People who get ready in a small bedroom want a dressing table that they can sit at, with a mirror and two drawers, one for make-up and one for brushes and hair tools. It joins a bedroom range that is black, with light natural accents.

It stands against a wall with a skirting board up to 18 mm thick. The floor beneath must stay clear for a low stool of about 380 mm and for cleaning. Buyers carry it home in a carton and build it with a screwdriver and a hex key; one drilled hole in the wall is acceptable. Children may pull at the mirror, and broken glass must not fall out. The drawers must stay shut on a floor that falls 2 degrees toward the room.

| Need | Target or limit |
|---|---|
| Yearly volume | 5,000 |
| Factory cost, packed | €65 at most |
| Mass | 21 kg at most |
| Width, and longest packed piece | 1,000 mm at most |
| Reach into the room from the wall, handles included | 500 mm at most |
| Height of the table surface | 680 to 840 mm |
| Knee space | at least 530 mm high and 600 mm wide |
| Visible mirror glass | at least 520 x 430 mm |
| Inside of each drawer | at least 330 x 280 x 70 mm |
| Drawer opening | at least 200 mm |
| Load on the surface | 50 kg spread, sagging 3 mm at most |
| Load in each drawer | 3 kg |
| Both drawers open and loaded, table not fixed | does not tip |
| Forward pull on the top of the mirror, table fixed | 100 N without tipping |
| Sideways shove at the surface, fully loaded | 300 N without damage |

**Design reasoning**

**What loads the table**

The surface carries 500 N and each drawer 30 N. With about 20.8 kg of its own, the table puts (500 + 60 + 204) / 4 = 191 N on each leg. The harder cases are sideways: a 300 N shove at the surface and a 100 N pull on the mirror. Both act on long levers, so the joints at the legs and behind the mirror decide more than the panels do.

**A shallow case with a wall in the middle**

I set the surface at 760 mm and make the case 176 mm deep from top to bottom, which leaves 584 mm beneath it. The plan is 900 x 396 mm.

All the case's panels are 15 mm board. A top that spans 870 mm between the sides would sag 5FL³/384EI = 19 mm under 500 N, taking 2,000 N/mm² for the board. A divider halves the span: each bay carries 250 N over 442.5 mm and sags 1.3 mm. The divider also gives the drawers their inner runners.

The board is a light MDF of 600 kg/m³, painted black. Ordinary MDF, of about 750, would add 3.4 kg. Particle board would save only about 2 kg of those, its cut edges need banding, and it would not take clean grooves and mitres in the drawer fronts. MDF can be sawn, eased and painted on every edge.

**Legs that lean out from inside the sides**

A stretcher would stiffen the legs, but the floor must stay clear. Upright legs at the corners would put their outer fixings under the side panels. Instead, the legs enter 368 mm either side of the middle and 120 mm before and behind it, and lean 10 degrees along the diagonal. Their feet touch the floor about 433 and 185 mm out.

The lean costs a bending moment of 191 N x 95 mm = 18.1 Nm a leg. The shove adds 75 N x 552 mm = 41.4 Nm. One nut in 15 mm board is a poor anchor for nearly 60 Nm, so each pair of legs screws into an acacia cleat, 340 x 70 x 32 mm, held by four M6 bolts and T-nuts. The leg's top sits 15 mm deep in a slanted socket, and an M8 hanger bolt draws it home. The bolt's T-nut has a flange of only 22 mm, so it sits on a steel plate 32 mm across and 2.5 mm thick, with slots that let its prongs into the cleat. The buyer turns the leg by hand, and can tighten it later. The two bolt rows are spaced differently, so a cleat fits only with its legs leaning outward.

The legs are acacia, 41.5 mm across at the top and 28 mm at the foot. At the cleat, 60 Nm gives 60,000 / 7,017 = 8.6 N/mm².

**Drawers that fall shut**

Ball-bearing runners would open further, but the cost limit points to 300 mm steel roller runners. They travel 225 mm between stops. Over the last 20 mm their tracks slope by 4 degrees, so the drawer sinks 1.4 mm and its weight holds it shut, with no catch. That leaves 2 degrees in hand on the sloping floor.

The runners need 12.5 to 13 mm a side, and get 13 mm before painting. The box is then 371.5 mm wide inside, 315 mm long and 80 mm deep above its base.

**Cane that carries no pull**

Woven rattan suits the range, but a knob fixed to it alone would drag at the weave. A 4 mm MDF backer lies behind the cane. Both sit in a 6 mm slot round a mitred MDF frame, and the knob's M4 screw passes through both. The pull goes through the backer into the frame's 4 mm front lip. The knob is turned acacia with a cherry-coloured finish.

**A fixed mirror on two hidden rails**

A tilting mirror needs pivots and arms, which the cost limit does not favour. The mirror is fixed: a 600 mm disc of 15 mm MDF, cut flat below to stand 500 mm high on the top. The 3 mm glass is bonded to its face and leaves a 10 mm black rim, so no separate frame is needed. Glass of 17 N hangs on 560 cm² of adhesive and tape, or 0.3 kPa. A film on its rear is meant to hold the pieces if it breaks.

Running the board down behind the case at the width of its flat, 447 mm, would add about 0.7 kg. Two acacia rails, 440 x 50 x 12 mm, weigh about half of that. A 100 N pull at the crown acts 537 mm above the upper bolts in the back: 50 N x 537 mm on a section of 1,008 mm³ gives 27 N/mm² in each rail.

**Holding on to the wall**

Unfixed, the table tips backward at about 204 N x 145 mm / 1,260 mm = 23 N on the crown. So it must stand at a wall, with a strap. The case stands 25 mm off the wall, which leaves 22 mm behind the feet for the skirting.

The strap runs from the back down to a wall screw 40 mm below the case, where a screwdriver reaches it. With 100 N pulling forward at the crown, it takes about (126 - 46) Nm / 0.50 m = 160 N. Its upper screw passes through the back into the divider.

**How 5,000 a year are made**

- Panels are sawn, painted and then bored, so no bore for a fitting needs masking; the bottom's screw holes are bored before the paint. Blind bores leave at least 3 mm of board.
- Frame strips share one section, with the slot routed along it.
- Legs and knobs are turned; cleats and mirror rails are sawn from planed strip and drilled.
- The mirror board is routed, as its outline is curved.
- Runners, cam locks, dowels, screws, nuts, nut plates, inserts, cane, glass and strap are bought.

**From carton to wall**

The factory glues the drawer fronts round their panels, screws on their knobs and bonds the glass. It also drives in the inserts, the hanger bolts and the T-nuts, those for the legs through their plates. The buyer then:

1. fits the runners to the sides and divider, and joins these to the back;
2. locks on the top with cams and screws on the bottom;
3. bolts on the cleats and screws in the legs;
4. bolts the rails to the back and the mirror to the rails;
5. fixes the strap at the wall;
6. builds the drawers and hooks them over the front rollers.

**Check against the brief**

- Volume: the processes suit 5,000 a year.
- Cost: not costed. Roller runners, a fixed mirror and its bare rim serve it, but parts, labour and carton still have to be priced against the €65.
- Mass: to be tested. With ordinary MDF, the full-thickness mirror board and the stout cleats would bring the table to 24.2 kg against 21. The 12 and 15 mm boards are therefore a light MDF, of 600 kg/m³ instead of about 750: 0.0226 m³ x 150 kg/m³ saves 3.4 kg and leaves about 20.8 kg. That is close to the limit, so a painted table must be weighed, and sag and the hold of screws, nuts and inserts have to be tested in this board.
- Width and longest piece: met, 900 mm.
- Reach from the wall: met, 441 mm over the knobs.
- Surface height: met, 760 mm.
- Knee space: met, 584 mm high and 666 mm wide between the cleats. The 380 mm stool goes under and leaves 204 mm for the thighs; an ordinary 450 mm chair leaves only 134 mm.
- Mirror glass: met, 580 x 480 mm.
- Drawer inside: met, 371.5 x 315 x 80 mm.
- Drawer opening: met, 225 mm; the rear of the drawer stays under the top.
- Staying shut: met by the 4-degree slope.
- Surface load and sag: to be tested. Each bay bends 1.3 mm, but the front of the whole case also gives. How much has to be worked out before release; if the two together pass 3 mm, the front needs a stiffening rail.
- Drawer load: to be tested.
- Both drawers open: met. Wherever their load lies, they tip with less than 20 Nm; the rest of the table holds back with at least 162 N x 185 mm = 30 Nm.
- Pull on the mirror: to be tested, as the wall's hold varies.
- Shove: to be tested. By my estimate it puts 3.2 kN in a leg's bolt. The nut's flange alone would press with nearly 11 N/mm², where the wood begins to dent. Its plate covers 718 mm², which gives 3,200 / 718 = 4.5 N/mm², or about 5 with the slots taken off. The joint still has to be tested, as the leg's rim presses on the socket's floor with the same force. A leg that has worked loose afterwards counts as damage, and would call for a wider shank and socket.
- Skirting: met, with 22 mm behind the feet.
- Broken glass: to be tested; the film is there to hold it.
- Tools: met, with a screwdriver, a hex key and one drilled hole for the strap.

Two weak spots come from choices above. With no stretcher, the table may sway about 18 mm under 200 N, some 12 mm of it because the light bottom board bends under the cleats. A thicker bottom would cut that; it isn't in the model yet, and its mass must first be saved elsewhere. The glass has a bare edge. A child could be cut on two sharp lower corners, so both are rounded to a 20 mm radius and ground smooth with the rest of the edge, which may add a little to the price of the glass.

design.py (build123d, millimetres) builds the pieces and their assembly, and ends with product, the parts list, where each made piece names the folder of its shop programs.

FILE: design.py
"""Flat-pack dressing table: two cane-fronted drawers on roller runners, splayed legs, a round mirror."""
from collections import namedtuple
from math import cos, radians, sin, sqrt, tan

from build123d import *


WIDTH, DEPTH, HEIGHT = 900, 396, 760
BOARD = 15
OPENING_H = 146
OPENING_W = (WIDTH - 3 * BOARD) / 2
SIDE_X = (WIDTH - BOARD) / 2
BAY_X = SIDE_X / 2
BACK_Y = (DEPTH - BOARD) / 2
TOP_Z = HEIGHT - BOARD
FLOOR_Z = TOP_Z - OPENING_H
BOTTOM_Z = FLOOR_Z - BOARD
CAM_Y = 136
SYSTEM = 32  # pitch of the 32 mm cabinet system
INNER_Y = CAM_Y - SYSTEM  # the upper dowels and the lower screws; the lower dowels lie under the cams
BACK_FIXING_Z = (OPENING_H / 2 - SYSTEM, OPENING_H / 2 + SYSTEM)
EASE = 0.5  # broken edges

# Fittings and their holes, as (diameter, depth)
CAM_D, CAM_H, CAM_SETBACK = 14.9, 11.5, 34  # standard cam for a 15 mm bore, with a 34 mm pin
CAM_ROOM_R, CAM_THROW = 5, 0.5  # the eccentric wall draws the pin in by twice its throw
PIN_HEAD_D, PIN_NECK_D, PIN_D = 6.5, 4, 7
PIN_THREAD, PIN_HEAD_H = (6.3, 11), 3
CAM_RECESS = (7, 1.4, 2.5)  # cross recess
CAM_BORE, PIN_BORE, PIN_PILOT = (15, 12), (8, CAM_SETBACK), (5, 11.5)
DOWEL, DOWEL_IN_FACE, DOWEL_IN_EDGE = (8, 30), (8.1, 11), (8.1, 21)
PEG, PEG_IN_MITRE, PEG_IN_FACE, PEG_IN_EDGE = (6, 25), (6.1, 13), (6.1, 10), (6.1, 17)
PANEL_SCREW, PANEL_CLEAR, PANEL_PILOT, PANEL_SINK = (4, 40), (4.5, BOARD), (2.8, 27), 8
BOX_SCREW, BOX_CLEAR, BOX_PILOT, BOX_SINK = (3.5, 35), (4, BOARD), (2.5, 22), 7
TRACK_SCREW, TRACK_PILOT = (3.5, 12), (2.5, 11)
TEE_BARREL, TEE_FLANGE, TEE_BORE, TEE_SEAT_D = (7.55, 8), (19, 1.2), 7.5, 20  # M6 T-nut
TEE_GRIP = 8.5  # board under a sunk T-nut's flange
BOLT_D, BOLT_CLEAR, BOLT_HEAD = 6, 8, (15, 2)  # M6 furniture connector bolt; its wide hole takes up the panels' scatter
CLEAT_BOLT_L, RAIL_BOLT_L = 50, 20

LEG_TOP_D, FOOT_D = 42, 28
LEG_SHANK, LEG_EDGE, FOOT_FLAT = 45, 1, 10  # the parallel length above the taper, its lead-in, and the flat under the dome
SPLAY, SPLAY_WAY = 10, 45  # lean of a leg, and its bearing from the long edge
LEG_X, LEG_Y = 368, 120  # where a leg enters its cleat
CLEAT_W, CLEAT_L, CLEAT_T, CLEAT_EDGE = 70, 340, 32, 2
CLEAT_BOLT_ROWS = ((-22, 80), (22, 64))  # inner and outer row differ, so that a cleat fits only with its legs leaning outward
SOCKET_DEPTH, SOCKET_FLOOR, SOCKET_PLAY = 15, 11, 0.5  # a leg screws home into a slanted socket, and is tightened by turning it
HANGER_D, HANGER_IN, HANGER_OUT, HANGER_PILOT = 8, 56, 14, (6, 60)  # M8 hanger bolt
LEG_TEE_BARREL, LEG_TEE_FLANGE, LEG_TEE_BORE, LEG_TEE_SEAT_D = (10.05, 11), (22, 1.6), 10, 35  # M8 T-nut
NUT_PLATE = (32, 2.5, 10.5)  # spreads the pull of a leg's nut on the cleat; the slots for the nut's prongs are left out
SHANK_D = LEG_TOP_D - SOCKET_PLAY
CLEAT_Z = BOTTOM_Z - CLEAT_T
LEG_L = SOCKET_DEPTH + (CLEAT_Z - FOOT_FLAT / 2 * sin(radians(SPLAY))) / cos(radians(SPLAY))
DOME_H = sqrt(FOOT_D**2 - FOOT_FLAT**2) / 2

# Mirror: the glass is bonded on the lacquered face of a plain board, which shows round it as a rim
MIRROR_D, MIRROR_H, RIM = 600, 500, 10
GLASS_T, GLASS_EDGE, GLASS_CORNER = 3, 0.5, 20
BOND_T, BOND_PITCH = 1, 70  # upright strips, with air between them
TAPE, TAPE_ROWS = (25, 320, 200), (-3, 0, 3)  # width, length and middle height; the tape holds while the adhesive cures
BEAD, BEAD_ROWS = (20, 400, 235), (-2, -1, 1, 2)  # the adhesive, pressed flat
RAIL_W, RAIL_T, RAIL_L, RAIL_X = 50, 12, 440, 150
RAIL_BACK_Z, RAIL_MIRROR_Z = (28, 124), (50, 250)  # bolts, up the back and up the mirror
MIRROR_INSERT, MIRROR_BORE = (10, 10), (8, 12)  # M6 screw-in insert, in a blind bore from the rear
MIRROR_CENTRE = MIRROR_H - MIRROR_D / 2

# Anti-tip strap: from the middle of the back down to the wall, where its screw is reached under the case
STRAP_W, STRAP_T, STRAP_TAB, STRAP_DROP = 20, 1.2, 12, 128
WALL_GAP = 25  # leaves room for a skirting board behind the feet
STRAP_SCREW, STRAP_SCREW_HEAD, STRAP_WASHER = (4.2, 38), (8, 3.5), (15, 1.2, 5.3)  # ISO 7049 screw on an ISO 7093 M5 washer
WALL_PLUG = (6, 30, 3.2)

# Drawer fronts
FRONT_W, FRONT_H, FRAME = 424, 142, 39
LIP = 4
SLOT_W, SLOT_DEPTH, PANEL_ROOM, BACKER_T = 6, 6, 0.5, 4  # the frame's slot holds cane and backer against pull and push
MITRE_PEG = 18  # from the outer edge
WEAVE_PITCH, STRAND_W = 4.4, 2.4
STRAND_T, CANE_T = 0.6, 1.4  # one strand, and two where they cross
KNOB_D, KNOB_BASE_D, KNOB_L, KNOB_EDGE = 17, 15, 24, 1
KNOB_SCREW, KNOB_SCREW_HEAD, KNOB_CLEAR = (4, 16), (9.4, 2.2), 4.5  # ISO 7380-2 M4
KNOB_INSERT, KNOB_BORE = (7, 10), (5.5, 12)  # M4 screw-in insert
WINDOW_W, WINDOW_H = FRONT_W - 2 * FRAME, FRONT_H - 2 * FRAME
PANEL_W, PANEL_H = (size + 2 * (SLOT_DEPTH - PANEL_ROOM) for size in (WINDOW_W, WINDOW_H))

# Drawer boxes: y from the back of the front, z from the lower edge of the sides
PULLED_OUT = 205
RUNNER_SPACE, RUNNER_ROOM = 12.5, 0.5  # roller runners want 12.5 to 13 a side; the lacquer takes half the room
BOX_H, BOX_RISE = 96, 12  # height of the sides, and of their lower edge above the front's
BOX_INSIDE_L, BOX_BACK_T, BOX_L = 315, 12, 335
GROOVE_Z, GROOVE_W, GROOVE_DEPTH = 13, 3.5, 6
BASE_T, BASE_ROOM, BASE_NOTCH, NOTCH_R = 3, 0.5, 13, 3
BOX_SCREW_Z = (32, 72)
BOX_INSIDE_W = OPENING_W - 2 * (RUNNER_SPACE + RUNNER_ROOM + BOARD)
BOX_SIDE_X = (BOX_INSIDE_W + BOARD) / 2
BASE_W, BASE_L = (size + 2 * (GROOVE_DEPTH - BASE_ROOM) for size in (BOX_INSIDE_W, BOX_INSIDE_L))
FRONT_Z = FRONT_H / 2 - BOX_RISE
SHUT_Y = BOARD - DEPTH / 2
RUN_HIGH = 1  # a drawer runs this far above the middle of its opening, and sinks as it shuts
RUNNER_Z = OPENING_H / 2 - FRONT_Z + RUN_HIGH

# 300 mm self-closing roller runners: x from the wall of the opening, y and z as for the shut drawer
RUNNER_L, TRAVEL, STEEL, RUNNER_PLAY = 300, 225, 1, 0.4
ROLLER_D, ROLLER_W, AXLE_D = 18, 6, 6
FRONT_ROLLER, REAR_ROLLER = (11, 7), (RUNNER_L - STEEL - ROLLER_D / 2, 11)
CHANNEL_W, LOWER_FLANGE_Y, UPPER_FLANGE_Y = 11, 24, 45
RAMP_L, RAMP_ANGLE = 20, 4  # the last of the way home runs downhill, so that its weight shuts a drawer and keeps it shut
TAB_H, TAB_L = 2, 4
DIMPLE_D, DIMPLE_H = 12, 2
TRACK_SCREW_Y, STAGGER = (54, 150, 246), SYSTEM / 2  # left and right tracks use different holes of the 32 mm row, so their screws pass in the divider

UP, DOWN, LEFT, RIGHT, FRONT, REAR = (0, 0, 1), (0, 0, -1), (-1, 0, 0), (1, 0, 0), (0, -1, 0), (0, 1, 0)
HANDS = (1, -1)  # left and right
ON_BASE = (Align.CENTER, Align.CENTER, Align.MIN)
HANGING = (Align.CENTER, Align.CENTER, Align.MAX)
FROM_FRONT = (Align.CENTER, Align.MIN, Align.MIN)

# A pattern of like holes: the way the drill goes in, the mouths, and the countersink's diameter
Holes = namedtuple("Holes", "name d depth into points sink", defaults=[0])


def pair(size):
    return -size, size


def mouths(holes, place=Location()):
    """A location at the mouth of each hole, with z pointing out of it."""
    return [place * Plane(point, z_dir=-Vector(holes.into)).location for point in holes.points]


def drill(*patterns):
    for holes in patterns:
        with Locations(*mouths(holes)):
            if holes.sink:
                CounterSinkHole(holes.d / 2, holes.sink / 2, holes.depth, counter_sink_angle=90)
            else:
                Hole(holes.d / 2, holes.depth)


def slab(x, y, z, mode=Mode.ADD):
    """A block between three pairs of faces."""
    with Locations((sum(x) / 2, sum(y) / 2, sum(z) / 2)):
        Box(abs(x[1] - x[0]), abs(y[1] - y[0]), abs(z[1] - z[0]), mode=mode)


def plate(x, outline):
    """An outline of (y, z) points, between two values of x."""
    with BuildSketch(Plane.YZ.offset(min(x))) as side:
        Polygon(*outline, align=None)
    extrude(side.sketch, abs(x[1] - x[0]), dir=RIGHT)


def band(line, du, dv):
    """The outline of a thin strip along a line of points."""
    return line + [(u + du, v + dv) for u, v in reversed(line)]


# ---- Case. A panel's origin is the middle of its underside (the divider's is level with the sides'); hand is +1 on the left, -1 on the right.
UPRIGHT_X = (-SIDE_X, 0, SIDE_X)
TOP_PINS = Holes("cam pin pilots", *PIN_PILOT, UP, [(x, y, 0) for x in UPRIGHT_X for y in pair(CAM_Y)])
TOP_DOWELS = Holes("dowel holes", *DOWEL_IN_FACE, UP, [(x, y, 0) for x in UPRIGHT_X for y in pair(INNER_Y)] + [(x, BACK_Y, 0) for x in pair(BAY_X)])
BOTTOM_DOWELS = Holes("dowel holes", *DOWEL_IN_FACE, DOWN, [(x, y, BOARD) for x, y, _ in TOP_PINS.points])
BOTTOM_SCREWS = Holes("screw holes", *PANEL_CLEAR, UP, TOP_DOWELS.points, PANEL_SINK)
BOTTOM_TEES = Holes("T-nut bores", TEE_BORE, BOARD, DOWN,
                    [(end * (LEG_X + x), y, BOARD) for end in pair(1) for x, row in CLEAT_BOLT_ROWS for y in pair(row)])
BACK_SCREWS = Holes("screw holes", *PANEL_CLEAR, FRONT, [(0, BOARD / 2, z) for z in BACK_FIXING_Z], PANEL_SINK)
BACK_TEES = Holes("T-nut bores", TEE_BORE, TEE_GRIP, REAR, [(x, BOARD / 2 - TEE_GRIP, z) for x in pair(RAIL_X) for z in RAIL_BACK_Z])
BACK_SEATS = Holes("T-nut seats", TEE_SEAT_D, BOARD - TEE_GRIP, REAR, [(x, -BOARD / 2, z) for x, _, z in BACK_TEES.points])
BACK_W = WIDTH - 2 * BOARD
BACK_HOLES = [
    BACK_SCREWS, BACK_SEATS, BACK_TEES,
    Holes("strap screw hole", *PANEL_CLEAR, FRONT, [(0, BOARD / 2, OPENING_H / 2)]),
    Holes("cam bores", *CAM_BORE, FRONT, [(x, BOARD / 2, z) for x in pair(BACK_W / 2 - CAM_SETBACK) for z in BACK_FIXING_Z]),
    *[Holes("cam pin bores", *PIN_BORE, (hand, 0, 0), [(-hand * BACK_W / 2, 0, z) for z in BACK_FIXING_Z]) for hand in HANDS],
    Holes("dowel holes", *DOWEL_IN_EDGE, DOWN, [(x, 0, OPENING_H) for x in pair(BAY_X)]),
    Holes("screw pilots", *PANEL_PILOT, UP, [(x, 0, 0) for x in pair(BAY_X)])]


def upright_holes(hand):
    return [Holes("cam bores", *CAM_BORE, (-hand, 0, 0), [(hand * BOARD / 2, y, OPENING_H - CAM_SETBACK) for y in pair(CAM_Y)]),
            Holes("cam pin bores", *PIN_BORE, DOWN, [(0, y, OPENING_H) for y in pair(CAM_Y)]),
            Holes("dowel holes", *DOWEL_IN_EDGE, DOWN, [(0, y, OPENING_H) for y in pair(INNER_Y)]),
            Holes("dowel holes", *DOWEL_IN_EDGE, UP, [(0, y, 0) for y in pair(CAM_Y)]),
            Holes("screw pilots", *PANEL_PILOT, UP, [(0, y, 0) for y in pair(INNER_Y)])]


def track_screws(hand):
    """Where a case track's screws lie along it."""
    return [y + hand * STAGGER for y in TRACK_SCREW_Y]


def side_holes(hand):
    face, into = hand * BOARD / 2, (-hand, 0, 0)
    return upright_holes(hand) + [
        Holes("cam pin pilots", *PIN_PILOT, into, [(face, BACK_Y, z) for z in BACK_FIXING_Z]),
        Holes("runner pilots", *TRACK_PILOT, into, [(face, SHUT_Y + y, RUNNER_Z + REAR_ROLLER[1]) for y in track_screws(hand)])]


DIVIDER_HOLES = upright_holes(1) + [
    Holes("runner pilots", TRACK_PILOT[0], BOARD, LEFT,
          [(BOARD / 2, SHUT_Y + y, RUNNER_Z + REAR_ROLLER[1]) for y in sorted(track_screws(1) + track_screws(-1))]),
    Holes("screw pilots", *PANEL_PILOT, FRONT, [(0, DEPTH / 2 - BOARD, z) for z in (*BACK_FIXING_Z, OPENING_H / 2)])]


def make_top():
    with BuildPart() as top:
        Box(WIDTH, DEPTH, BOARD, align=ON_BASE)
        chamfer(top.edges().group_by(Axis.Z)[-1], EASE)
        drill(TOP_PINS, TOP_DOWELS)
    return top.part


def make_bottom():
    with BuildPart() as bottom:
        Box(WIDTH, DEPTH, BOARD, align=ON_BASE)
        chamfer(bottom.edges().group_by(Axis.Z)[0], EASE)
        drill(BOTTOM_DOWELS, BOTTOM_SCREWS, BOTTOM_TEES)
    return bottom.part


def make_side(hand):
    with BuildPart() as side:
        Box(BOARD, DEPTH, OPENING_H, align=ON_BASE)
        chamfer(side.edges().filter_by(Axis.Z).group_by(Axis.X)[0 if hand > 0 else -1], EASE)
        drill(*side_holes(hand))
    return side.part


def make_divider():
    with BuildPart() as divider:
        slab(pair(BOARD / 2), (-DEPTH / 2, DEPTH / 2 - BOARD), (0, OPENING_H))
        drill(*DIVIDER_HOLES)
    return divider.part


def make_back():
    with BuildPart() as back:
        Box(BACK_W, BOARD, OPENING_H, align=ON_BASE)
        drill(*BACK_HOLES)
    return back.part


# ---- Legs. A leg hangs down z from the middle of its top; a cleat's legs lean toward +x.
SOCKETS = [Plane(Pos(0, way * LEG_Y, 0) * Rot(0, 0, way * SPLAY_WAY) * Rot(0, -SPLAY, 0)) for way in (-1, 1)]  # z up the leg
CLEAT_BOLTS = Holes("bolt holes", BOLT_CLEAR, CLEAT_T, UP, [(x, y, 0) for x, row in CLEAT_BOLT_ROWS for y in pair(row)])


def socket_holes(socket):
    through, nut = CLEAT_T / cos(radians(SPLAY)), SOCKET_DEPTH + SOCKET_FLOOR
    return [Holes("leg socket", LEG_TOP_D, SOCKET_DEPTH, socket.z_dir, [socket.origin]),
            Holes("T-nut bore", LEG_TEE_BORE, nut + LEG_TEE_FLANGE[1], socket.z_dir, [socket.origin]),
            Holes("T-nut seat", LEG_TEE_SEAT_D, through - nut, -socket.z_dir, [socket.offset(through).origin])]


def make_leg():
    equator, flat = (FOOT_D / 2, DOME_H - LEG_L), (FOOT_FLAT / 2, -LEG_L)
    with BuildPart() as leg:
        with BuildSketch(Plane.XZ):
            with BuildLine():
                Polyline(flat, (0, -LEG_L), (0, 0), (SHANK_D / 2, 0), (SHANK_D / 2, -LEG_SHANK), equator)
                RadiusArc(equator, flat, FOOT_D / 2)
            make_face()
        revolve(axis=Axis.Z)
        chamfer(leg.edges().sort_by(Axis.Z)[-1], LEG_EDGE)
        Hole(HANGER_PILOT[0] / 2, HANGER_PILOT[1])
    return leg.part


def make_cleat():
    with BuildPart() as cleat:
        Box(CLEAT_W, CLEAT_L, CLEAT_T, align=ON_BASE)
        chamfer(cleat.edges().group_by(Axis.Z)[0], CLEAT_EDGE)
        drill(CLEAT_BOLTS)
        for socket in SOCKETS:
            drill(*socket_holes(socket))
    return cleat.part


# ---- Mirror. The origin is the middle of the board's lower front edge.
MIRROR_INSERTS = Holes("insert bores", *MIRROR_BORE, FRONT, [(x, BOARD, z) for x in pair(RAIL_X) for z in RAIL_MIRROR_Z])
RAIL_BOLTS = Holes("bolt holes", BOLT_CLEAR, RAIL_T, FRONT,
                   [(0, RAIL_T, z) for z in RAIL_BACK_Z] + [(0, RAIL_T, HEIGHT - FLOOR_Z + z) for z in RAIL_MIRROR_Z])


def mirror_disc(inset, thickness, edge, corner=0):
    with BuildPart() as disc:
        with BuildSketch(Plane.XZ):
            with Locations((0, MIRROR_CENTRE)):
                Circle(MIRROR_D / 2 - inset)
            with Locations((0, inset)):
                Rectangle(MIRROR_D, MIRROR_H, align=(Align.CENTER, Align.MIN), mode=Mode.INTERSECT)
        extrude(amount=thickness, dir=REAR)
        if corner:
            fillet(disc.edges().filter_by(Axis.Y).group_by(Axis.Z)[0], corner)
        chamfer(disc.edges().group_by(Axis.Y)[0], edge)
    return disc.part


def make_mirror_board():
    with BuildPart() as board:
        add(mirror_disc(0, BOARD, EASE))
        drill(MIRROR_INSERTS)
    return board.part


def make_glass():
    return mirror_disc(RIM, GLASS_T, GLASS_EDGE, GLASS_CORNER)


def make_bond(width, length, height):  # a strip of tape or adhesive
    with BuildPart() as bond:
        slab(pair(width / 2), (-BOND_T, 0), (height - length / 2, height + length / 2))
    return bond.part


def make_mirror_rail():
    with BuildPart() as rail:
        Box(RAIL_W, RAIL_T, RAIL_L, align=FROM_FRONT)
        drill(RAIL_BOLTS)
    return rail.part


# ---- Anti-tip strap. The origin is its upper hole, on the rear face of the back.
STRAP_HOLES = [Holes("table end", PANEL_CLEAR[0], STRAP_T, FRONT, [(0, STRAP_T, 0)]),
               Holes("wall end", PANEL_CLEAR[0], STRAP_T, REAR, [(0, WALL_GAP - STRAP_T, -STRAP_DROP)])]


def make_strap():
    wall = WALL_GAP - STRAP_T
    with BuildPart() as strap:
        plate(pair(STRAP_W / 2), band([(0, STRAP_TAB), (0, -STRAP_TAB), (wall, STRAP_TAB - STRAP_DROP), (wall, -STRAP_TAB - STRAP_DROP)], STRAP_T, 0))
        drill(*STRAP_HOLES)
    return strap.part


# ---- Drawer front. A strip lies along x, with its outer edge at z = 0 and its face at y = 0.
STILE_PINS = Holes("cam pin pilots", *PIN_PILOT, FRONT, [(x, BOARD, FRONT_W / 2 - BOX_SIDE_X) for x in pair(SYSTEM / 2)])
STILE_PEGS = Holes("dowel holes", *PEG_IN_FACE, FRONT, [(x, BOARD, FRONT_W / 2 - BOX_SIDE_X) for x in (-SYSTEM, 0, SYSTEM)])  # for either hand
BACKER_HOLE = Holes("knob screw hole", KNOB_CLEAR, BACKER_T, FRONT, [(0, BACKER_T, 0)])


def mitre_holes(length):
    return [Holes("dowel hole", *PEG_IN_MITRE, tuple(Vector(-end, 0, -1).normalized()), [(end * (length / 2 - MITRE_PEG), BOARD / 2, MITRE_PEG)])
            for end in (-1, 1)]


def frame_strip(length):
    with BuildPart() as strip:
        with BuildSketch(Plane.XZ):
            Trapezoid(length, FRAME, 45, align=(Align.CENTER, Align.MIN))
        extrude(amount=-BOARD)
        chamfer(strip.edges().group_by(Axis.Y)[0], EASE)
        slab(pair(length / 2), (LIP, LIP + SLOT_W), (FRAME - SLOT_DEPTH, FRAME), Mode.SUBTRACT)
        drill(*mitre_holes(length))
    return strip.part


def make_upper_rail():
    return frame_strip(FRONT_W)


def make_lower_rail():
    with BuildPart() as rail:
        add(frame_strip(FRONT_W))
        slab(pair(FRONT_W / 2), (BOARD - GROOVE_DEPTH, BOARD), (BOX_RISE + GROOVE_Z, BOX_RISE + GROOVE_Z + GROOVE_W), Mode.SUBTRACT)
    return rail.part


def make_stile():
    with BuildPart() as stile:
        add(frame_strip(FRONT_H))
        drill(STILE_PINS, STILE_PEGS)
    return stile.part


def strands(span, across):
    """Cane strands along x, side by side up z; each goes over one and under the next, against its neighbours."""
    count, crossings = (round(size / WEAVE_PITCH) for size in (across, span))
    wave = [((k - (crossings - 1) / 2) * WEAVE_PITCH + edge, (-1)**k * (CANE_T - STRAND_T) / 2 - STRAND_T / 2)
            for k in range(-1, crossings + 1) for edge in pair(STRAND_W / 2)]
    with BuildPart() as strand:
        with BuildSketch():
            Polygon(*band(wave, 0, STRAND_T), align=None)
        extrude(amount=STRAND_W / 2, both=True)
    return [Pos(0, 0, (k - (count - 1) / 2) * WEAVE_PITCH) * Rot(180 * k, 0, 0) * strand.part for k in range(count)]


def make_cane():  # the margin that is glued in the slot is drawn plain
    weave = strands(WINDOW_W, WINDOW_H) + [Rot(0, 90, 180) * strand for strand in strands(WINDOW_H, WINDOW_W)]
    with BuildPart() as margin:
        with BuildSketch(Plane.XZ):
            Rectangle(PANEL_W, PANEL_H)
            Rectangle(WINDOW_W + STRAND_W, WINDOW_H + STRAND_W, mode=Mode.SUBTRACT)
        extrude(amount=CANE_T / 2, both=True)
    return margin.part.fuse(Compound(weave)) - Plane.XZ * Cylinder(KNOB_CLEAR / 2, 2 * CANE_T)


def make_backer():
    with BuildPart() as backer:
        slab(pair(PANEL_W / 2), (0, BACKER_T), pair(PANEL_H / 2))
        drill(BACKER_HOLE)
    return backer.part

def make_knob():
    with BuildPart() as knob:
        Cone(KNOB_BASE_D / 2, KNOB_D / 2, KNOB_L, align=ON_BASE)
        chamfer(knob.edges().sort_by(Axis.Z)[-1], KNOB_EDGE)
        Hole(KNOB_BORE[0] / 2, KNOB_BORE[1])
    return knob.part


# ---- Drawer box. Sides and back have their origin in the middle of the lower front edge.
BOX_BACK_HOLES = [Holes("screw pilots", *BOX_PILOT, (hand, 0, 0), [(-hand * BOX_INSIDE_W / 2, BOX_BACK_T / 2, z) for z in BOX_SCREW_Z])
                  for hand in HANDS]
BOX_PEGS = Holes("dowel holes", *PEG_IN_EDGE, REAR, [(0, 0, FRONT_Z - z) for z in (0, SYSTEM)])  # they set the front square and the box's width


def box_screws(hand):
    return Holes("screw holes", *BOX_CLEAR, (hand, 0, 0), [(-hand * BOARD / 2, BOX_INSIDE_L + BOX_BACK_T / 2, z) for z in BOX_SCREW_Z], BOX_SINK)

def drawer_side_holes(hand):
    cam_z = [FRONT_Z + z for z in pair(SYSTEM / 2)]
    return [Holes("cam bores", *CAM_BORE, (hand, 0, 0), [(-hand * BOARD / 2, CAM_SETBACK, z) for z in cam_z]),
            box_screws(hand), BOX_PEGS,
            Holes("cam pin bores", *PIN_BORE, REAR, [(0, 0, z) for z in cam_z]),
            Holes("runner pilots", *TRACK_PILOT, UP, [(0, y, 0) for y in TRACK_SCREW_Y])]


def make_drawer_side(hand):
    with BuildPart() as side:
        Box(BOARD, BOX_L, BOX_H, align=FROM_FRONT)
        chamfer(side.edges().filter_by(Axis.Y).group_by(Axis.Z)[-1], EASE)
        slab((hand * BOARD / 2, hand * (BOARD / 2 - GROOVE_DEPTH)), (0, BOX_L), (GROOVE_Z, GROOVE_Z + GROOVE_W), Mode.SUBTRACT)
        drill(*drawer_side_holes(hand))
    return side.part


def make_drawer_back():
    with BuildPart() as back:
        Box(BOX_INSIDE_W, BOX_BACK_T, BOX_H, align=FROM_FRONT)
        slab(pair(BOX_INSIDE_W / 2), (0, GROOVE_DEPTH), (GROOVE_Z, GROOVE_Z + GROOVE_W), Mode.SUBTRACT)
        drill(*BOX_BACK_HOLES)
    return back.part


def make_drawer_base():  # its notched corners clear the stiles either way round
    with BuildPart() as base:
        with BuildSketch() as outline:
            Rectangle(BASE_W, BOX_INSIDE_L - 2 * BASE_ROOM)
            Rectangle(BASE_W - 2 * BASE_NOTCH, BASE_L)
            fillet(outline.vertices().sort_by_distance((0, 0, 0))[:4], NOTCH_R)
        extrude(amount=BASE_T)
    return base.part


# ---- Bought runners and fittings
def case_track_holes(hand):
    return Holes("screw holes", TRACK_SCREW[0], DIMPLE_H, (-hand, 0, 0),
                 [(hand * DIMPLE_H, y, REAR_ROLLER[1]) for y in track_screws(hand)], 2 * TRACK_SCREW[0])


def drawer_track_holes(hand):
    return Holes("screw holes", TRACK_SCREW[0], DIMPLE_H, UP,
                 [(hand * (RUNNER_SPACE + BOARD / 2), y, -DIMPLE_H) for y in TRACK_SCREW_Y], 2 * TRACK_SCREW[0])


def dimples(holes):
    with Locations(*mouths(holes)):
        Cone(DIMPLE_D / 2, DIMPLE_D / 2 - DIMPLE_H, DIMPLE_H, align=HANGING)
    drill(holes)


def roller(hand, web, centre):
    """A roller in the space beside the drawer, on an axle riveted into the web at x."""
    with Locations(Plane((web, *centre), z_dir=(hand * RUNNER_SPACE / 2 - web, 0, 0)).location):
        Cylinder(AXLE_D / 2, RUNNER_SPACE / 2, align=ON_BASE)
    with Locations(Plane((hand * RUNNER_SPACE / 2, *centre), z_dir=RIGHT).location):
        Cylinder(ROLLER_D / 2, ROLLER_W)


def make_case_track(hand):
    low, high = REAR_ROLLER[1] - ROLLER_D / 2, REAR_ROLLER[1] + ROLLER_D / 2 + RUNNER_PLAY
    knee = REAR_ROLLER[0] - RAMP_L
    dip = low - (RUNNER_L - knee) * tan(radians(RAMP_ANGLE))
    way = [(LOWER_FLANGE_Y, low), (knee, low), (RUNNER_L, dip)]
    web, flange = (0, hand * STEEL), (0, hand * CHANNEL_W)
    with BuildPart() as track:
        plate(web, way + [(RUNNER_L, high + STEEL), (LOWER_FLANGE_Y, high + STEEL)])
        slab(web, (STEEL, LOWER_FLANGE_Y), (FRONT_ROLLER[1] - ROLLER_D / 2, high + STEEL))
        plate(flange, band(way, 0, -STEEL))
        slab(flange, (UPPER_FLANGE_Y, RUNNER_L), (high, high + STEEL))
        slab(flange, (RUNNER_L - STEEL, RUNNER_L), (dip, high))  # the closed end stops the shut drawer
        roller(hand, 0, FRONT_ROLLER)
        dimples(case_track_holes(hand))
    return track.part


def make_drawer_track(hand):
    ride, knee, end = FRONT_ROLLER[1] + ROLLER_D / 2, FRONT_ROLLER[0] + RAMP_L, RUNNER_L - STEEL
    way = [(0, ride + knee * tan(radians(RAMP_ANGLE))), (knee, ride), (REAR_ROLLER[0] - ROLLER_D, ride)]
    tab_y = FRONT_ROLLER[0] + TRAVEL + sqrt(TAB_H * (ROLLER_D - TAB_H))
    wall = hand * RUNNER_SPACE
    flange = (hand * (RUNNER_SPACE - ROLLER_W) / 2, wall)
    with BuildPart() as track:
        plate((wall - hand * STEEL, wall), way + [(end, ride), (end, -STEEL), (0, -STEEL)])
        slab((wall, wall + hand * (BOARD - STEEL)), (0, end), (-STEEL, 0))
        plate(flange, band(way, 0, STEEL))
        slab(flange, (tab_y, tab_y + TAB_L), (ride - TAB_H, ride))  # the tab stops the open drawer
        roller(hand, wall, REAR_ROLLER)
        dimples(drawer_track_holes(hand))
    return track.part


def make_cam():  # locked, with its pin along +x
    r, neck, axis = CAM_D / 2, PIN_NECK_D / 2 + 0.1, -BOARD / 2
    with BuildPart() as cam:
        Cylinder(r, CAM_H, align=HANGING)
        with Locations((-CAM_THROW, 0, axis + PIN_D / 2)):
            Cylinder(CAM_ROOM_R, CAM_H, align=HANGING, mode=Mode.SUBTRACT)
        slab(pair(r), (-r, neck), (axis - neck, axis + neck), Mode.SUBTRACT)
        slab((-r, 0), pair(neck), (-CAM_H, axis), Mode.SUBTRACT)
        with PolarLocations(0, 2, angular_range=180):
            Box(*CAM_RECESS, align=HANGING, mode=Mode.SUBTRACT)
    return cam.part


def make_cam_pin():
    head = CAM_SETBACK + CAM_THROW - sqrt(CAM_ROOM_R**2 - (PIN_HEAD_D / 2)**2)
    with BuildPart() as pin:
        Cylinder(PIN_THREAD[0] / 2, PIN_THREAD[1], align=HANGING)
        Cylinder(PIN_D / 2, CAM_SETBACK - CAM_D / 2 - 1, align=ON_BASE)
        Cylinder(PIN_NECK_D / 2, head, align=ON_BASE)
        with Locations((0, 0, head)):
            Cylinder(PIN_HEAD_D / 2, PIN_HEAD_H, align=ON_BASE)
    return pin.part


def make_dowel(d, length):
    with BuildPart() as dowel:
        Cylinder(d / 2, length)
        chamfer(dowel.edges().filter_by(GeomType.CIRCLE), 1)
    return dowel.part


def make_wood_screw(d, length):
    with BuildPart() as screw:
        with BuildSketch(Plane.XZ):
            Polygon((0, 0), (0, -length), (0.15, -length), (d / 2, 1.2 * d - length), (d / 2, -d / 2), (d, 0), align=None)
        revolve(axis=Axis.Z)
        with PolarLocations(0, 2, angular_range=180):
            Box(d, d / 4, d / 3, align=HANGING, mode=Mode.SUBTRACT)  # cross recess
    return screw.part


def make_pan_screw(d, length, head_d, head_h):
    with BuildPart() as screw:
        with BuildSketch(Plane.XZ):
            Polygon((0, head_h), (0, -length), (0.1 * d, -length), (d / 2, 0.8 * d - length), (d / 2, 0), (head_d / 2, 0), (head_d / 2, head_h), align=None)
        revolve(axis=Axis.Z)
        fillet(screw.edges().sort_by(Axis.Z)[-1], head_h / 2)
        with Locations((0, 0, head_h)), PolarLocations(0, 2, angular_range=180):
            Box(d, d / 4, d / 3, align=HANGING, mode=Mode.SUBTRACT)  # cross recess
    return screw.part


def make_bolt(d, length, head_d, head_h):
    with BuildPart() as bolt:
        Cylinder(d / 2, length, align=HANGING)
        Cylinder(head_d / 2, head_h, align=ON_BASE)
        fillet(bolt.edges().group_by(Axis.Z)[-1], head_h / 2)
        with BuildSketch(Plane.XY.offset(head_h)):
            RegularPolygon(d / 3, 6, major_radius=False)
        extrude(amount=-0.8 * head_h, mode=Mode.SUBTRACT)
    return bolt.part


def make_ring(d, height, bore):
    """An insert, a wall plug or a washer, below z = 0."""
    with BuildPart() as ring:
        Cylinder(d / 2, height, align=HANGING)
        Hole(bore / 2)
    return ring.part


def make_hanger_bolt():
    with BuildPart() as bolt:
        Cylinder(HANGER_D / 2, HANGER_IN, align=HANGING)
        Cylinder(HANGER_D / 2, HANGER_OUT, align=ON_BASE)
    return bolt.part


def make_tee_nut(d, barrel, flange):  # its four prongs are left out
    with BuildPart() as nut:
        Cylinder(barrel[0] / 2, barrel[1], align=HANGING)
        Cylinder(flange[0] / 2, flange[1], align=ON_BASE)
        Hole(d / 2)
    return nut.part


if __name__ == "__main__":
    # Where the pieces stand
    at_top, at_bottom, at_back = Pos(0, 0, TOP_Z), Pos(0, 0, BOTTOM_Z), Pos(0, BACK_Y, FLOOR_Z)
    at_mirror = Pos(0, DEPTH / 2 - BOARD, HEIGHT)
    rails = [Pos(x, DEPTH / 2, FLOOR_Z) for x in pair(RAIL_X)]
    cleats = [Pos(-LEG_X, 0, CLEAT_Z) * Rot(0, 0, 180), Pos(LEG_X, 0, CLEAT_Z)]
    legs = [cleat * socket.offset(SOCKET_DEPTH).location for cleat in cleats for socket in SOCKETS]
    at_strap = Pos(0, DEPTH / 2, FLOOR_Z + OPENING_H / 2)
    strap_screws = [mouths(holes, at_strap)[0] * Pos(0, 0, STRAP_WASHER[1]) for holes in STRAP_HOLES]
    drawers = [Pos(x, SHUT_Y - PULLED_OUT, FLOOR_Z + RUNNER_Z) for x in pair(BAY_X)]
    fronts = [drawer * Pos(0, -BOARD, FRONT_Z) for drawer in drawers]
    lower_rails, upper_rails = ([front * Rot(0, turn, 0) * Pos(0, 0, -FRONT_H / 2) for front in fronts] for turn in (0, 180))
    stiles = [front * Rot(0, 90 * hand, 0) * Pos(0, 0, -FRONT_W / 2) for front in fronts for hand in HANDS]
    knobs = [front * Pos(0, LIP, 0) * Rot(90, 0, 0) for front in fronts]
    drawer_sides = {hand: [drawer * Pos(-hand * BOX_SIDE_X, 0, 0) for drawer in drawers] for hand in HANDS}
    drawer_tracks = {hand: [drawer * Pos(-hand * (OPENING_W / 2 - RUNNER_ROOM), 0, 0) for drawer in drawers] for hand in HANDS}
    case_tracks = {hand: [Pos(-hand * RUNNER_ROOM, PULLED_OUT, 0) * track for track in drawer_tracks[hand]] for hand in HANDS}

    # Cam joints: z along the pin, x toward the face that shows the cam
    pins = [Plane((x, y, TOP_Z), LEFT if x > 0 else RIGHT, DOWN).location for x, y, _ in TOP_PINS.points]
    pins += [at_back * Plane((-hand * BACK_W / 2, 0, z), REAR, (hand, 0, 0)).location for hand in HANDS for z in BACK_FIXING_Z]
    pins += [drawer * Plane((-hand * BOX_SIDE_X, 0, FRONT_Z + z), (-hand, 0, 0), REAR).location
             for drawer in drawers for hand in HANDS for z in pair(SYSTEM / 2)]
    cams = [pin * Pos(BOARD / 2, 0, CAM_SETBACK) * Rot(0, 90, 0) for pin in pins]
    dowels = [mouth * Pos(0, 0, DOWEL[1] / 2 - DOWEL_IN_FACE[1]) for mouth in mouths(TOP_DOWELS, at_top) + mouths(BOTTOM_DOWELS, at_bottom)]
    pegs = []
    for k in (0, 1):
        pegs += [mouths(holes, rail)[0] for rail in (lower_rails[k], upper_rails[k]) for holes in mitre_holes(FRONT_W)]
        pegs += [mouth * Pos(0, 0, PEG_IN_FACE[1] - PEG[1] / 2) for hand in HANDS for mouth in mouths(BOX_PEGS, drawer_sides[hand][k])]
    panel_screws = mouths(BOTTOM_SCREWS, at_bottom) + mouths(BACK_SCREWS, at_back)
    drawer_screws = [mouth for k in (0, 1) for hand in HANDS for mouth in mouths(box_screws(hand), drawer_sides[hand][k])]
    runner_screws = [mouth for tracks, holes in ((case_tracks, case_track_holes), (drawer_tracks, drawer_track_holes))
                     for k in (0, 1) for hand in HANDS for mouth in mouths(holes(hand), tracks[hand][k])]
    tee_nuts = mouths(BOTTOM_TEES, at_bottom) + mouths(BACK_TEES, at_back)
    cleat_bolts = [mouth for cleat in cleats for mouth in mouths(CLEAT_BOLTS, cleat)]

    # One solid for each piece that comes more than once
    leg, cleat, mirror_rail, tape, bead = make_leg(), make_cleat(), make_mirror_rail(), make_bond(*TAPE), make_bond(*BEAD)
    upper_rail, lower_rail, stile = make_upper_rail(), make_lower_rail(), make_stile()
    cane, backer, knob = make_cane(), make_backer(), make_knob()
    drawer_back, drawer_base = make_drawer_back(), make_drawer_base()
    drawer_side, case_track, drawer_track = ({hand: make(hand) for hand in HANDS} for make in (make_drawer_side, make_case_track, make_drawer_track))
    cam, pin, dowel, peg = make_cam(), make_cam_pin(), make_dowel(*DOWEL), make_dowel(*PEG)
    panel_screw, drawer_screw, runner_screw = (make_wood_screw(*size) for size in (PANEL_SCREW, BOX_SCREW, TRACK_SCREW))
    cleat_bolt, rail_bolt = make_bolt(BOLT_D, CLEAT_BOLT_L, *BOLT_HEAD), make_bolt(BOLT_D, RAIL_BOLT_L, *BOLT_HEAD)
    knob_screw = make_bolt(*KNOB_SCREW, *KNOB_SCREW_HEAD)
    tee_nut, leg_nut = make_tee_nut(BOLT_D, TEE_BARREL, TEE_FLANGE), make_tee_nut(HANGER_D, LEG_TEE_BARREL, LEG_TEE_FLANGE)
    nut_plate = make_ring(*NUT_PLATE)
    knob_insert, mirror_insert = make_ring(*KNOB_INSERT, KNOB_SCREW[0]), make_ring(*MIRROR_INSERT, BOLT_D)
    hanger_bolt, strap_screw, strap_washer = make_hanger_bolt(), make_pan_screw(*STRAP_SCREW, *STRAP_SCREW_HEAD), make_ring(*STRAP_WASHER)

    assembly = Compound(children=[
        at_top * make_top(),  # Top-1
        at_bottom * make_bottom(),  # Bottom-1
        at_back * make_back(),  # Back-1
        Pos(-SIDE_X, 0, FLOOR_Z) * make_side(1),  # Left side-1
        Pos(SIDE_X, 0, FLOOR_Z) * make_side(-1),  # Right side-1
        Pos(0, 0, FLOOR_Z) * make_divider(),  # Divider-1
        *[place * cleat for place in cleats],  # Cleat
        *[place * leg for place in legs],  # Leg
        at_mirror * make_mirror_board(),  # Mirror board-1
        at_mirror * Pos(0, -BOND_T - GLASS_T, 0) * make_glass(),  # Mirror glass-1
        *[at_mirror * Pos(k * BOND_PITCH, 0, 0) * tape for k in TAPE_ROWS],  # Mirror tape
        *[at_mirror * Pos(k * BOND_PITCH, 0, 0) * bead for k in BEAD_ROWS],  # Mirror adhesive
        *[place * mirror_rail for place in rails],  # Mirror rail
        *[place * upper_rail for place in upper_rails],  # Upper front rail
        *[place * lower_rail for place in lower_rails],  # Lower front rail
        *[place * stile for place in stiles],  # Front stile
        *[front * Pos(0, LIP + CANE_T / 2, 0) * cane for front in fronts],  # Cane panel
        *[front * Pos(0, LIP + CANE_T, 0) * backer for front in fronts],  # Cane backer
        *[place * knob for place in knobs],  # Knob
        *[place * drawer_side[1] for place in drawer_sides[1]],  # Left drawer side
        *[place * drawer_side[-1] for place in drawer_sides[-1]],  # Right drawer side
        *[drawer * Pos(0, BOX_INSIDE_L, 0) * drawer_back for drawer in drawers],  # Drawer back
        *[drawer * Pos(0, BOX_INSIDE_L / 2, GROOVE_Z) * drawer_base for drawer in drawers],  # Drawer base
        *[place * case_track[1] for place in case_tracks[1]],  # Left case track
        *[place * case_track[-1] for place in case_tracks[-1]],  # Right case track
        *[place * drawer_track[1] for place in drawer_tracks[1]],  # Left drawer track
        *[place * drawer_track[-1] for place in drawer_tracks[-1]],  # Right drawer track
        *[place * cam for place in cams],  # Cam
        *[place * pin for place in pins],  # Cam pin
        *[place * dowel for place in dowels],  # Dowel
        *[place * peg for place in pegs],  # Small dowel
        *[place * panel_screw for place in panel_screws],  # Panel screw
        *[place * drawer_screw for place in drawer_screws],  # Drawer screw
        *[place * runner_screw for place in runner_screws],  # Runner screw
        *[place * tee_nut for place in tee_nuts],  # Tee nut
        *[place * cleat_bolt for place in cleat_bolts],  # Cleat bolt
        *[place * rail_bolt for rail in rails for place in mouths(RAIL_BOLTS, rail)],  # Rail bolt
        *[place * hanger_bolt for place in legs],  # Hanger bolt
        *[place * Pos(0, 0, SOCKET_FLOOR + NUT_PLATE[1]) * nut_plate for place in legs],  # Nut plate
        *[place * Pos(0, 0, SOCKET_FLOOR + NUT_PLATE[1]) * leg_nut for place in legs],  # Leg nut
        *[place * mirror_insert for place in mouths(MIRROR_INSERTS, at_mirror)],  # Mirror insert
        *[place * Rot(180, 0, 0) * knob_insert for place in knobs],  # Knob insert
        *[place * Rot(180, 0, 0) * Pos(0, 0, CANE_T + BACKER_T) * knob_screw for place in knobs],  # Knob screw
        at_strap * make_strap(),  # Wall strap-1
        *[place * strap_washer for place in strap_screws],  # Strap washer
        *[place * strap_screw for place in strap_screws],  # Strap screw
        strap_screws[1] * Pos(0, 0, -STRAP_WASHER[1] - STRAP_T) * make_ring(*WALL_PLUG),  # Wall plug-1
    ])

    BLACK = "#242020 paint"
    DRAWERS = {1: "left drawer", 2: "right drawer"}
    MDF_PIECES = ("Top", "Bottom", "Back", "Left side", "Right side", "Divider", "Mirror board", "Upper front rail", "Lower front rail",
                  "Front stile", "Left drawer side", "Right drawer side", "Drawer back")
    # Copies of a piece that stand in the case, and in each drawer; the case's are numbered first
    SHARES = {"Cam": (10, 4), "Cam pin": (10, 4), "Small dowel": (0, 8), "Drawer screw": (0, 4), "Runner screw": (12, 6), "Front stile": (0, 2),
              **dict.fromkeys(("Upper front rail", "Lower front rail", "Cane panel", "Cane backer", "Knob", "Knob insert", "Knob screw", "Drawer back",
                               "Drawer base", "Left drawer side", "Right drawer side", "Left drawer track", "Right drawer track"), (0, 1))}

    def copies(name, first, last):
        return [f"{name}-{k}" for k in range(first, last + 1)]

    def of_drawer(n, *names):
        return [copy for name in names for case, each in [SHARES[name]] for copy in copies(name, case + (n - 1) * each + 1, case + n * each)]

    def made(name, material, finish=BLACK):
        return {"folder": name.lower().replace(" ", "_"), "material": material, "finish": finish}

    def thread(male, d, pitch, start, end):
        """A negative pitch cuts its own thread in the wood."""
        return {"male": male, "d": d, "pitch": pitch, "from": [0, 0, start], "to": [0, 0, end]}

    def fitting(name, *threads, material="cold-heading steel C10C"):
        return {"bought": name, "material": material, "finish": "zinc steel", "threads": threads}

    def put(names, way, travel=60):
        return {"put": names, "from": way, "travel": travel}

    def group(name, steps, way):
        return [{"group": name, "steps": steps}, put(["@" + name], way)]

    def lock(names):
        """Each cam drops over its pin and is given half a turn."""
        faces = [Plane(cams[int(name.split("-")[1]) - 1]) for name in names]
        return [{**put([name], face.z_dir, CAM_H + 2), "turn": {"at": face.origin, "axis": face.z_dir, "angle": 180}} for name, face in zip(names, faces)]

    def screw_on(track, screws, way):
        return [put([track], way), put(screws, way)]

    def leg_steps(n):
        """The cleat with its T-nuts is bolted under the case, and its two legs are screwed into it."""
        ways = {k: Plane(legs[k - 1]).z_dir for k in (2 * n - 1, 2 * n)}
        steps = group(f"cleat {n}", [{"put": [f"Cleat-{n}"]}, *[put([f"{piece}-{k}"], up) for k, up in ways.items() for piece in ("Nut plate", "Leg nut")]], DOWN)
        steps += [put(copies("Cleat bolt", 4 * n - 3, 4 * n), DOWN)]
        for k, up in ways.items():
            steps += group(f"leg {k}", [{"put": [f"Leg-{k}"]}, put([f"Hanger bolt-{k}"], up)], -up)
        return steps

    def drawer_steps(n):
        lower, upper, left, right = of_drawer(n, "Lower front rail", "Upper front rail", "Front stile")
        lower_left, lower_right, upper_right, upper_left, *side_pegs = of_drawer(n, "Small dowel")
        back_screws, track_fixings = of_drawer(n, "Drawer screw"), of_drawer(n, "Runner screw")
        rising, falling = Vector(1, 0, 1).normalized(), Vector(1, 0, -1).normalized()
        steps = [
            {"put": [lower]}, put([lower_left], -falling), put([left], -falling), put([lower_right, upper_left], rising),
            *group(f"panel {n}", [{"put": [f"Cane backer-{n}"]}, put([f"Cane panel-{n}"], FRONT)], rising),
            *group(f"frame half {n}", [{"put": [upper]}, put([upper_right], falling), put([right], falling)], rising),
            *group(f"knob {n}", [{"put": [f"Knob-{n}"]}, put([f"Knob insert-{n}"], REAR)], FRONT), put([f"Knob screw-{n}"], REAR),
            put(of_drawer(n, "Cam pin"), REAR),
            *group(f"left drawer side {n}", [{"put": [f"Left drawer side-{n}"]}, put(side_pegs[:2], FRONT)], REAR),
            *group(f"right drawer side {n}", [{"put": [f"Right drawer side-{n}"]}, put(side_pegs[2:], FRONT)], REAR), *lock(of_drawer(n, "Cam")),
            put([f"Drawer base-{n}"], REAR, BOX_L + 20), put([f"Drawer back-{n}"], REAR), put(back_screws[:2], LEFT), put(back_screws[2:], RIGHT),
            *screw_on(f"Left drawer track-{n}", track_fixings[:3], DOWN), *screw_on(f"Right drawer track-{n}", track_fixings[3:], DOWN)]
        # With the front raised, the tabs pass over the front rollers; then the rear rollers come up through the gap in the channels
        to_gap = REAR_ROLLER[0] - PULLED_OUT - (UPPER_FLANGE_Y - ROLLER_D / 2 - 3)
        return [{"group": DRAWERS[n] + " unit", "steps": steps},
                {"put": [f"@{DRAWERS[n]} unit"], "turn": {"at": (drawers[n - 1] * Pos(0, *REAR_ROLLER)).position, "axis": RIGHT, "angle": -3.5},
                 "path": [[0, -to_gap, 0], [0, 0, 16], [0, -120, 0]]}]

    def front_glue(n):
        lower, upper, left, right = strips = of_drawer(n, "Lower front rail", "Upper front rail", "Front stile")
        mitres = [(lower, left), (lower, right), (upper, right), (upper, left)]
        dowelled = [(peg, strip) for peg, mitre in zip(of_drawer(n, "Small dowel"), mitres) for strip in mitre]
        dowelled += zip(of_drawer(n, "Small dowel")[4:], 2 * [f"Left drawer side-{n}"] + 2 * [f"Right drawer side-{n}"])
        return mitres + dowelled + [(f"Cane panel-{n}", other) for other in strips + [f"Cane backer-{n}"]]

    uprights = 2 * ["Left side-1"] + 2 * ["Divider-1"] + 2 * ["Right side-1"]
    bonds = copies("Mirror tape", 1, 3) + copies("Mirror adhesive", 1, 4)
    glued = [*front_glue(1), *front_glue(2), *zip(copies("Dowel", 1, 14), uprights + 2 * ["Back-1"] + uprights),
             *[(strip, other) for strip in bonds for other in ("Mirror board-1", "Mirror glass-1")]]
    pressed = zip(copies("Tee nut", 1, 12) + copies("Leg nut", 1, 4), 8 * ["Bottom-1"] + 4 * ["Back-1"] + 2 * ["Cleat-1"] + 2 * ["Cleat-2"])
    SHUT, OPEN = -PULLED_OUT, TRAVEL - PULLED_OUT

    product = {
        "name": "Dressing table with two drawers and a mirror",
        "yearly": 5000,
        "pieces": {
            **{name: made(name, "light MDF") for name in MDF_PIECES},  # 600 kg/m3
            "Drawer base": made("Drawer base", "MDF"),
            "Cane backer": made("Cane backer", "MDF", "#4a2e1a paint"),
            "Leg": made("Leg", "acacia", "#101012 paint"),
            "Cleat": made("Cleat", "acacia"),
            "Mirror rail": made("Mirror rail", "acacia"),
            "Knob": made("Knob", "acacia", "cherry"),
            "Mirror glass": {"bought": "silvered mirror glass 3 mm with safety backing film, cut to shape, lower corners rounded, edges ground smooth", "material": "glass", "finish": "chrome"},
            "Mirror tape": {"bought": "double-sided foam mirror tape 25 x 1", "material": "foam", "finish": "white plastic"},
            "Mirror adhesive": {"bought": "neutral-cure MS polymer mirror adhesive, 8 ml bead", "material": "rubber", "finish": "white plastic"},
            "Cane panel": {"bought": "square-weave rattan cane webbing, cut from the roll", "material": "rattan", "finish": "#e6c49a plastic", "grams": 12},
            # Each track's nylon roller turns on its axle; it is drawn as one with the steel
            **{f"{hand} {member} track": {"bought": f"self-closing roller drawer runner 300 mm, {hand.lower()} {member} member", "material": "steel DC01", "finish": "black paint"}
               for hand in ("Left", "Right") for member in ("case", "drawer")},
            "Cam": fitting("cam lock for a 15 x 12 bore in 15 mm board", material="zinc"),
            "Cam pin": fitting("cam lock pin 7 x 34", thread(True, PIN_THREAD[0], -2, 0, -PIN_THREAD[1])),
            "Dowel": {"bought": "fluted wooden dowel 8 x 30", "material": "beech", "finish": "beech"},
            "Small dowel": {"bought": "fluted wooden dowel 6 x 25", "material": "beech", "finish": "beech"},
            "Panel screw": {"bought": "WOOD 4x40"},
            "Drawer screw": {"bought": "WOOD 3.5x35"},
            "Runner screw": {"bought": "WOOD 3.5x12"},
            "Tee nut": fitting("four-prong T-nut M6 x 8", thread(False, BOLT_D, 1, TEE_FLANGE[1], -TEE_BARREL[1])),
            "Cleat bolt": fitting("furniture connector bolt M6 x 50", thread(True, BOLT_D, 1, 0, -CLEAT_BOLT_L)),
            "Rail bolt": fitting("furniture connector bolt M6 x 20", thread(True, BOLT_D, 1, 0, -RAIL_BOLT_L)),
            "Hanger bolt": fitting("hanger bolt M8 x 70", thread(True, HANGER_D, -3, 0, -HANGER_IN), thread(True, HANGER_D, 1.25, HANGER_OUT, 0)),
            "Leg nut": fitting("four-prong T-nut M8 x 11", thread(False, HANGER_D, 1.25, LEG_TEE_FLANGE[1], -LEG_TEE_BARREL[1])),
            "Nut plate": fitting("round steel plate 32 x 2.5 with a 10.5 hole, punched for the prongs of a T-nut", material="steel DC01"),
            "Mirror insert": fitting("screw-in insert for wood M6 x 10", thread(True, MIRROR_INSERT[0], -2, 0, -MIRROR_INSERT[1]),
                                     thread(False, BOLT_D, 1, 0, -MIRROR_INSERT[1]), material="zinc"),
            "Knob insert": fitting("screw-in insert for wood M4 x 10", thread(True, KNOB_INSERT[0], -2, 0, -KNOB_INSERT[1]),
                                   thread(False, KNOB_SCREW[0], 0.7, 0, -KNOB_INSERT[1]), material="zinc"),
            "Knob screw": fitting("flanged button head screw ISO 7380-2 M4 x 16", thread(True, KNOB_SCREW[0], 0.7, 0, -KNOB_SCREW[1])),
            "Wall strap": {"bought": "furniture anti-tip strap, nylon 20 x 155", "material": "PA6", "finish": "black plastic", "flexible": True},
            "Strap washer": fitting("large washer ISO 7093 M5", material="steel DC01"),
            "Strap screw": {"bought": "TAPPING 4.2x38"},
            "Wall plug": {"bought": "nylon wall plug 6 x 30", "material": "PA6", "finish": "grey plastic"},
        },
        "bodies": {"case": ["Top-1"], **{body: of_drawer(n, *SHARES) for n, body in DRAWERS.items()}},
        "joins": [[*both, "glue"] for both in glued] + [[*both, "press"] for both in pressed],
        # A drawer sinks on its ramps as it shuts, and lifts out over its stop; the slide runs level between the stops
        "joints": [{"name": body, "type": "slide", "on": "case", "moves": body, "at": drawers[n - 1].position, "axis": FRONT, "range": [SHUT, OPEN]}
                   for n, body in DRAWERS.items()],
        "stops": [{"joint": body, "at": end, "between": [f"{hand} drawer track-{n}", f"{hand} case track-{n}"]}
                  for n, body in DRAWERS.items() for end in (SHUT, OPEN) for hand in ("Left", "Right")],
        "order": [
            {"put": ["Back-1"]}, put(copies("Tee nut", 9, 12), FRONT),
            *group("divider", [{"put": ["Divider-1"]}, *screw_on("Right case track-1", copies("Runner screw", 4, 6), LEFT),
                               *screw_on("Left case track-2", copies("Runner screw", 7, 9), RIGHT)], FRONT),
            put(copies("Panel screw", 9, 10), REAR),
            *group("left side", [{"put": ["Left side-1"]}, *screw_on("Left case track-1", copies("Runner screw", 1, 3), RIGHT),
                                 put(copies("Cam pin", 7, 8), RIGHT)], LEFT),
            *group("right side", [{"put": ["Right side-1"]}, *screw_on("Right case track-2", copies("Runner screw", 10, 12), LEFT),
                                  put(copies("Cam pin", 9, 10), LEFT)], RIGHT),
            *lock(copies("Cam", 7, 10)), put(copies("Dowel", 1, 8), UP),
            *group("top", [{"put": ["Top-1"]}, put(copies("Cam pin", 1, 6), DOWN)], UP), *lock(copies("Cam", 1, 6)),
            put(copies("Dowel", 9, 14), DOWN),
            *group("bottom", [{"put": ["Bottom-1"]}, put(copies("Tee nut", 1, 8), UP)], DOWN), put(copies("Panel screw", 1, 8), DOWN),
            *leg_steps(1), *leg_steps(2),
            put(copies("Mirror rail", 1, 2), REAR), put(copies("Rail bolt", 1, 2) + copies("Rail bolt", 5, 6), REAR),
            *group("mirror", [{"put": ["Mirror board-1"]}, put(copies("Mirror insert", 1, 4), REAR), put(bonds, FRONT),
                              put(["Mirror glass-1"], FRONT)], FRONT),
            put(copies("Rail bolt", 3, 4) + copies("Rail bolt", 7, 8), REAR),
            put(["Wall strap-1"], REAR), put(["Strap washer-1"], REAR), put(["Strap screw-1"], REAR),
            put(["Wall plug-1"], REAR), put(["Strap washer-2"], FRONT), put(["Strap screw-2"], FRONT),
            *drawer_steps(1), *drawer_steps(2)],
        "show": [{"move": {"left drawer": SHUT}, "seconds": 1.3}, {"move": {"right drawer": SHUT}, "seconds": 1.3},
                 {"move": {"left drawer": OPEN}, "seconds": 1.4}, {"move": {"right drawer": OPEN}, "seconds": 1.4},
                 {"move": {"left drawer": 0, "right drawer": 0}, "seconds": 0.6}],
        "carries": [{"on": ["Top-1"], "newtons": 500}, {"on": ["Drawer base-1"], "newtons": 30}, {"on": ["Drawer base-2"], "newtons": 30}],
        "spec": {"size": [WIDTH, None, HEIGHT + MIRROR_H], "grams": 20800},
    }
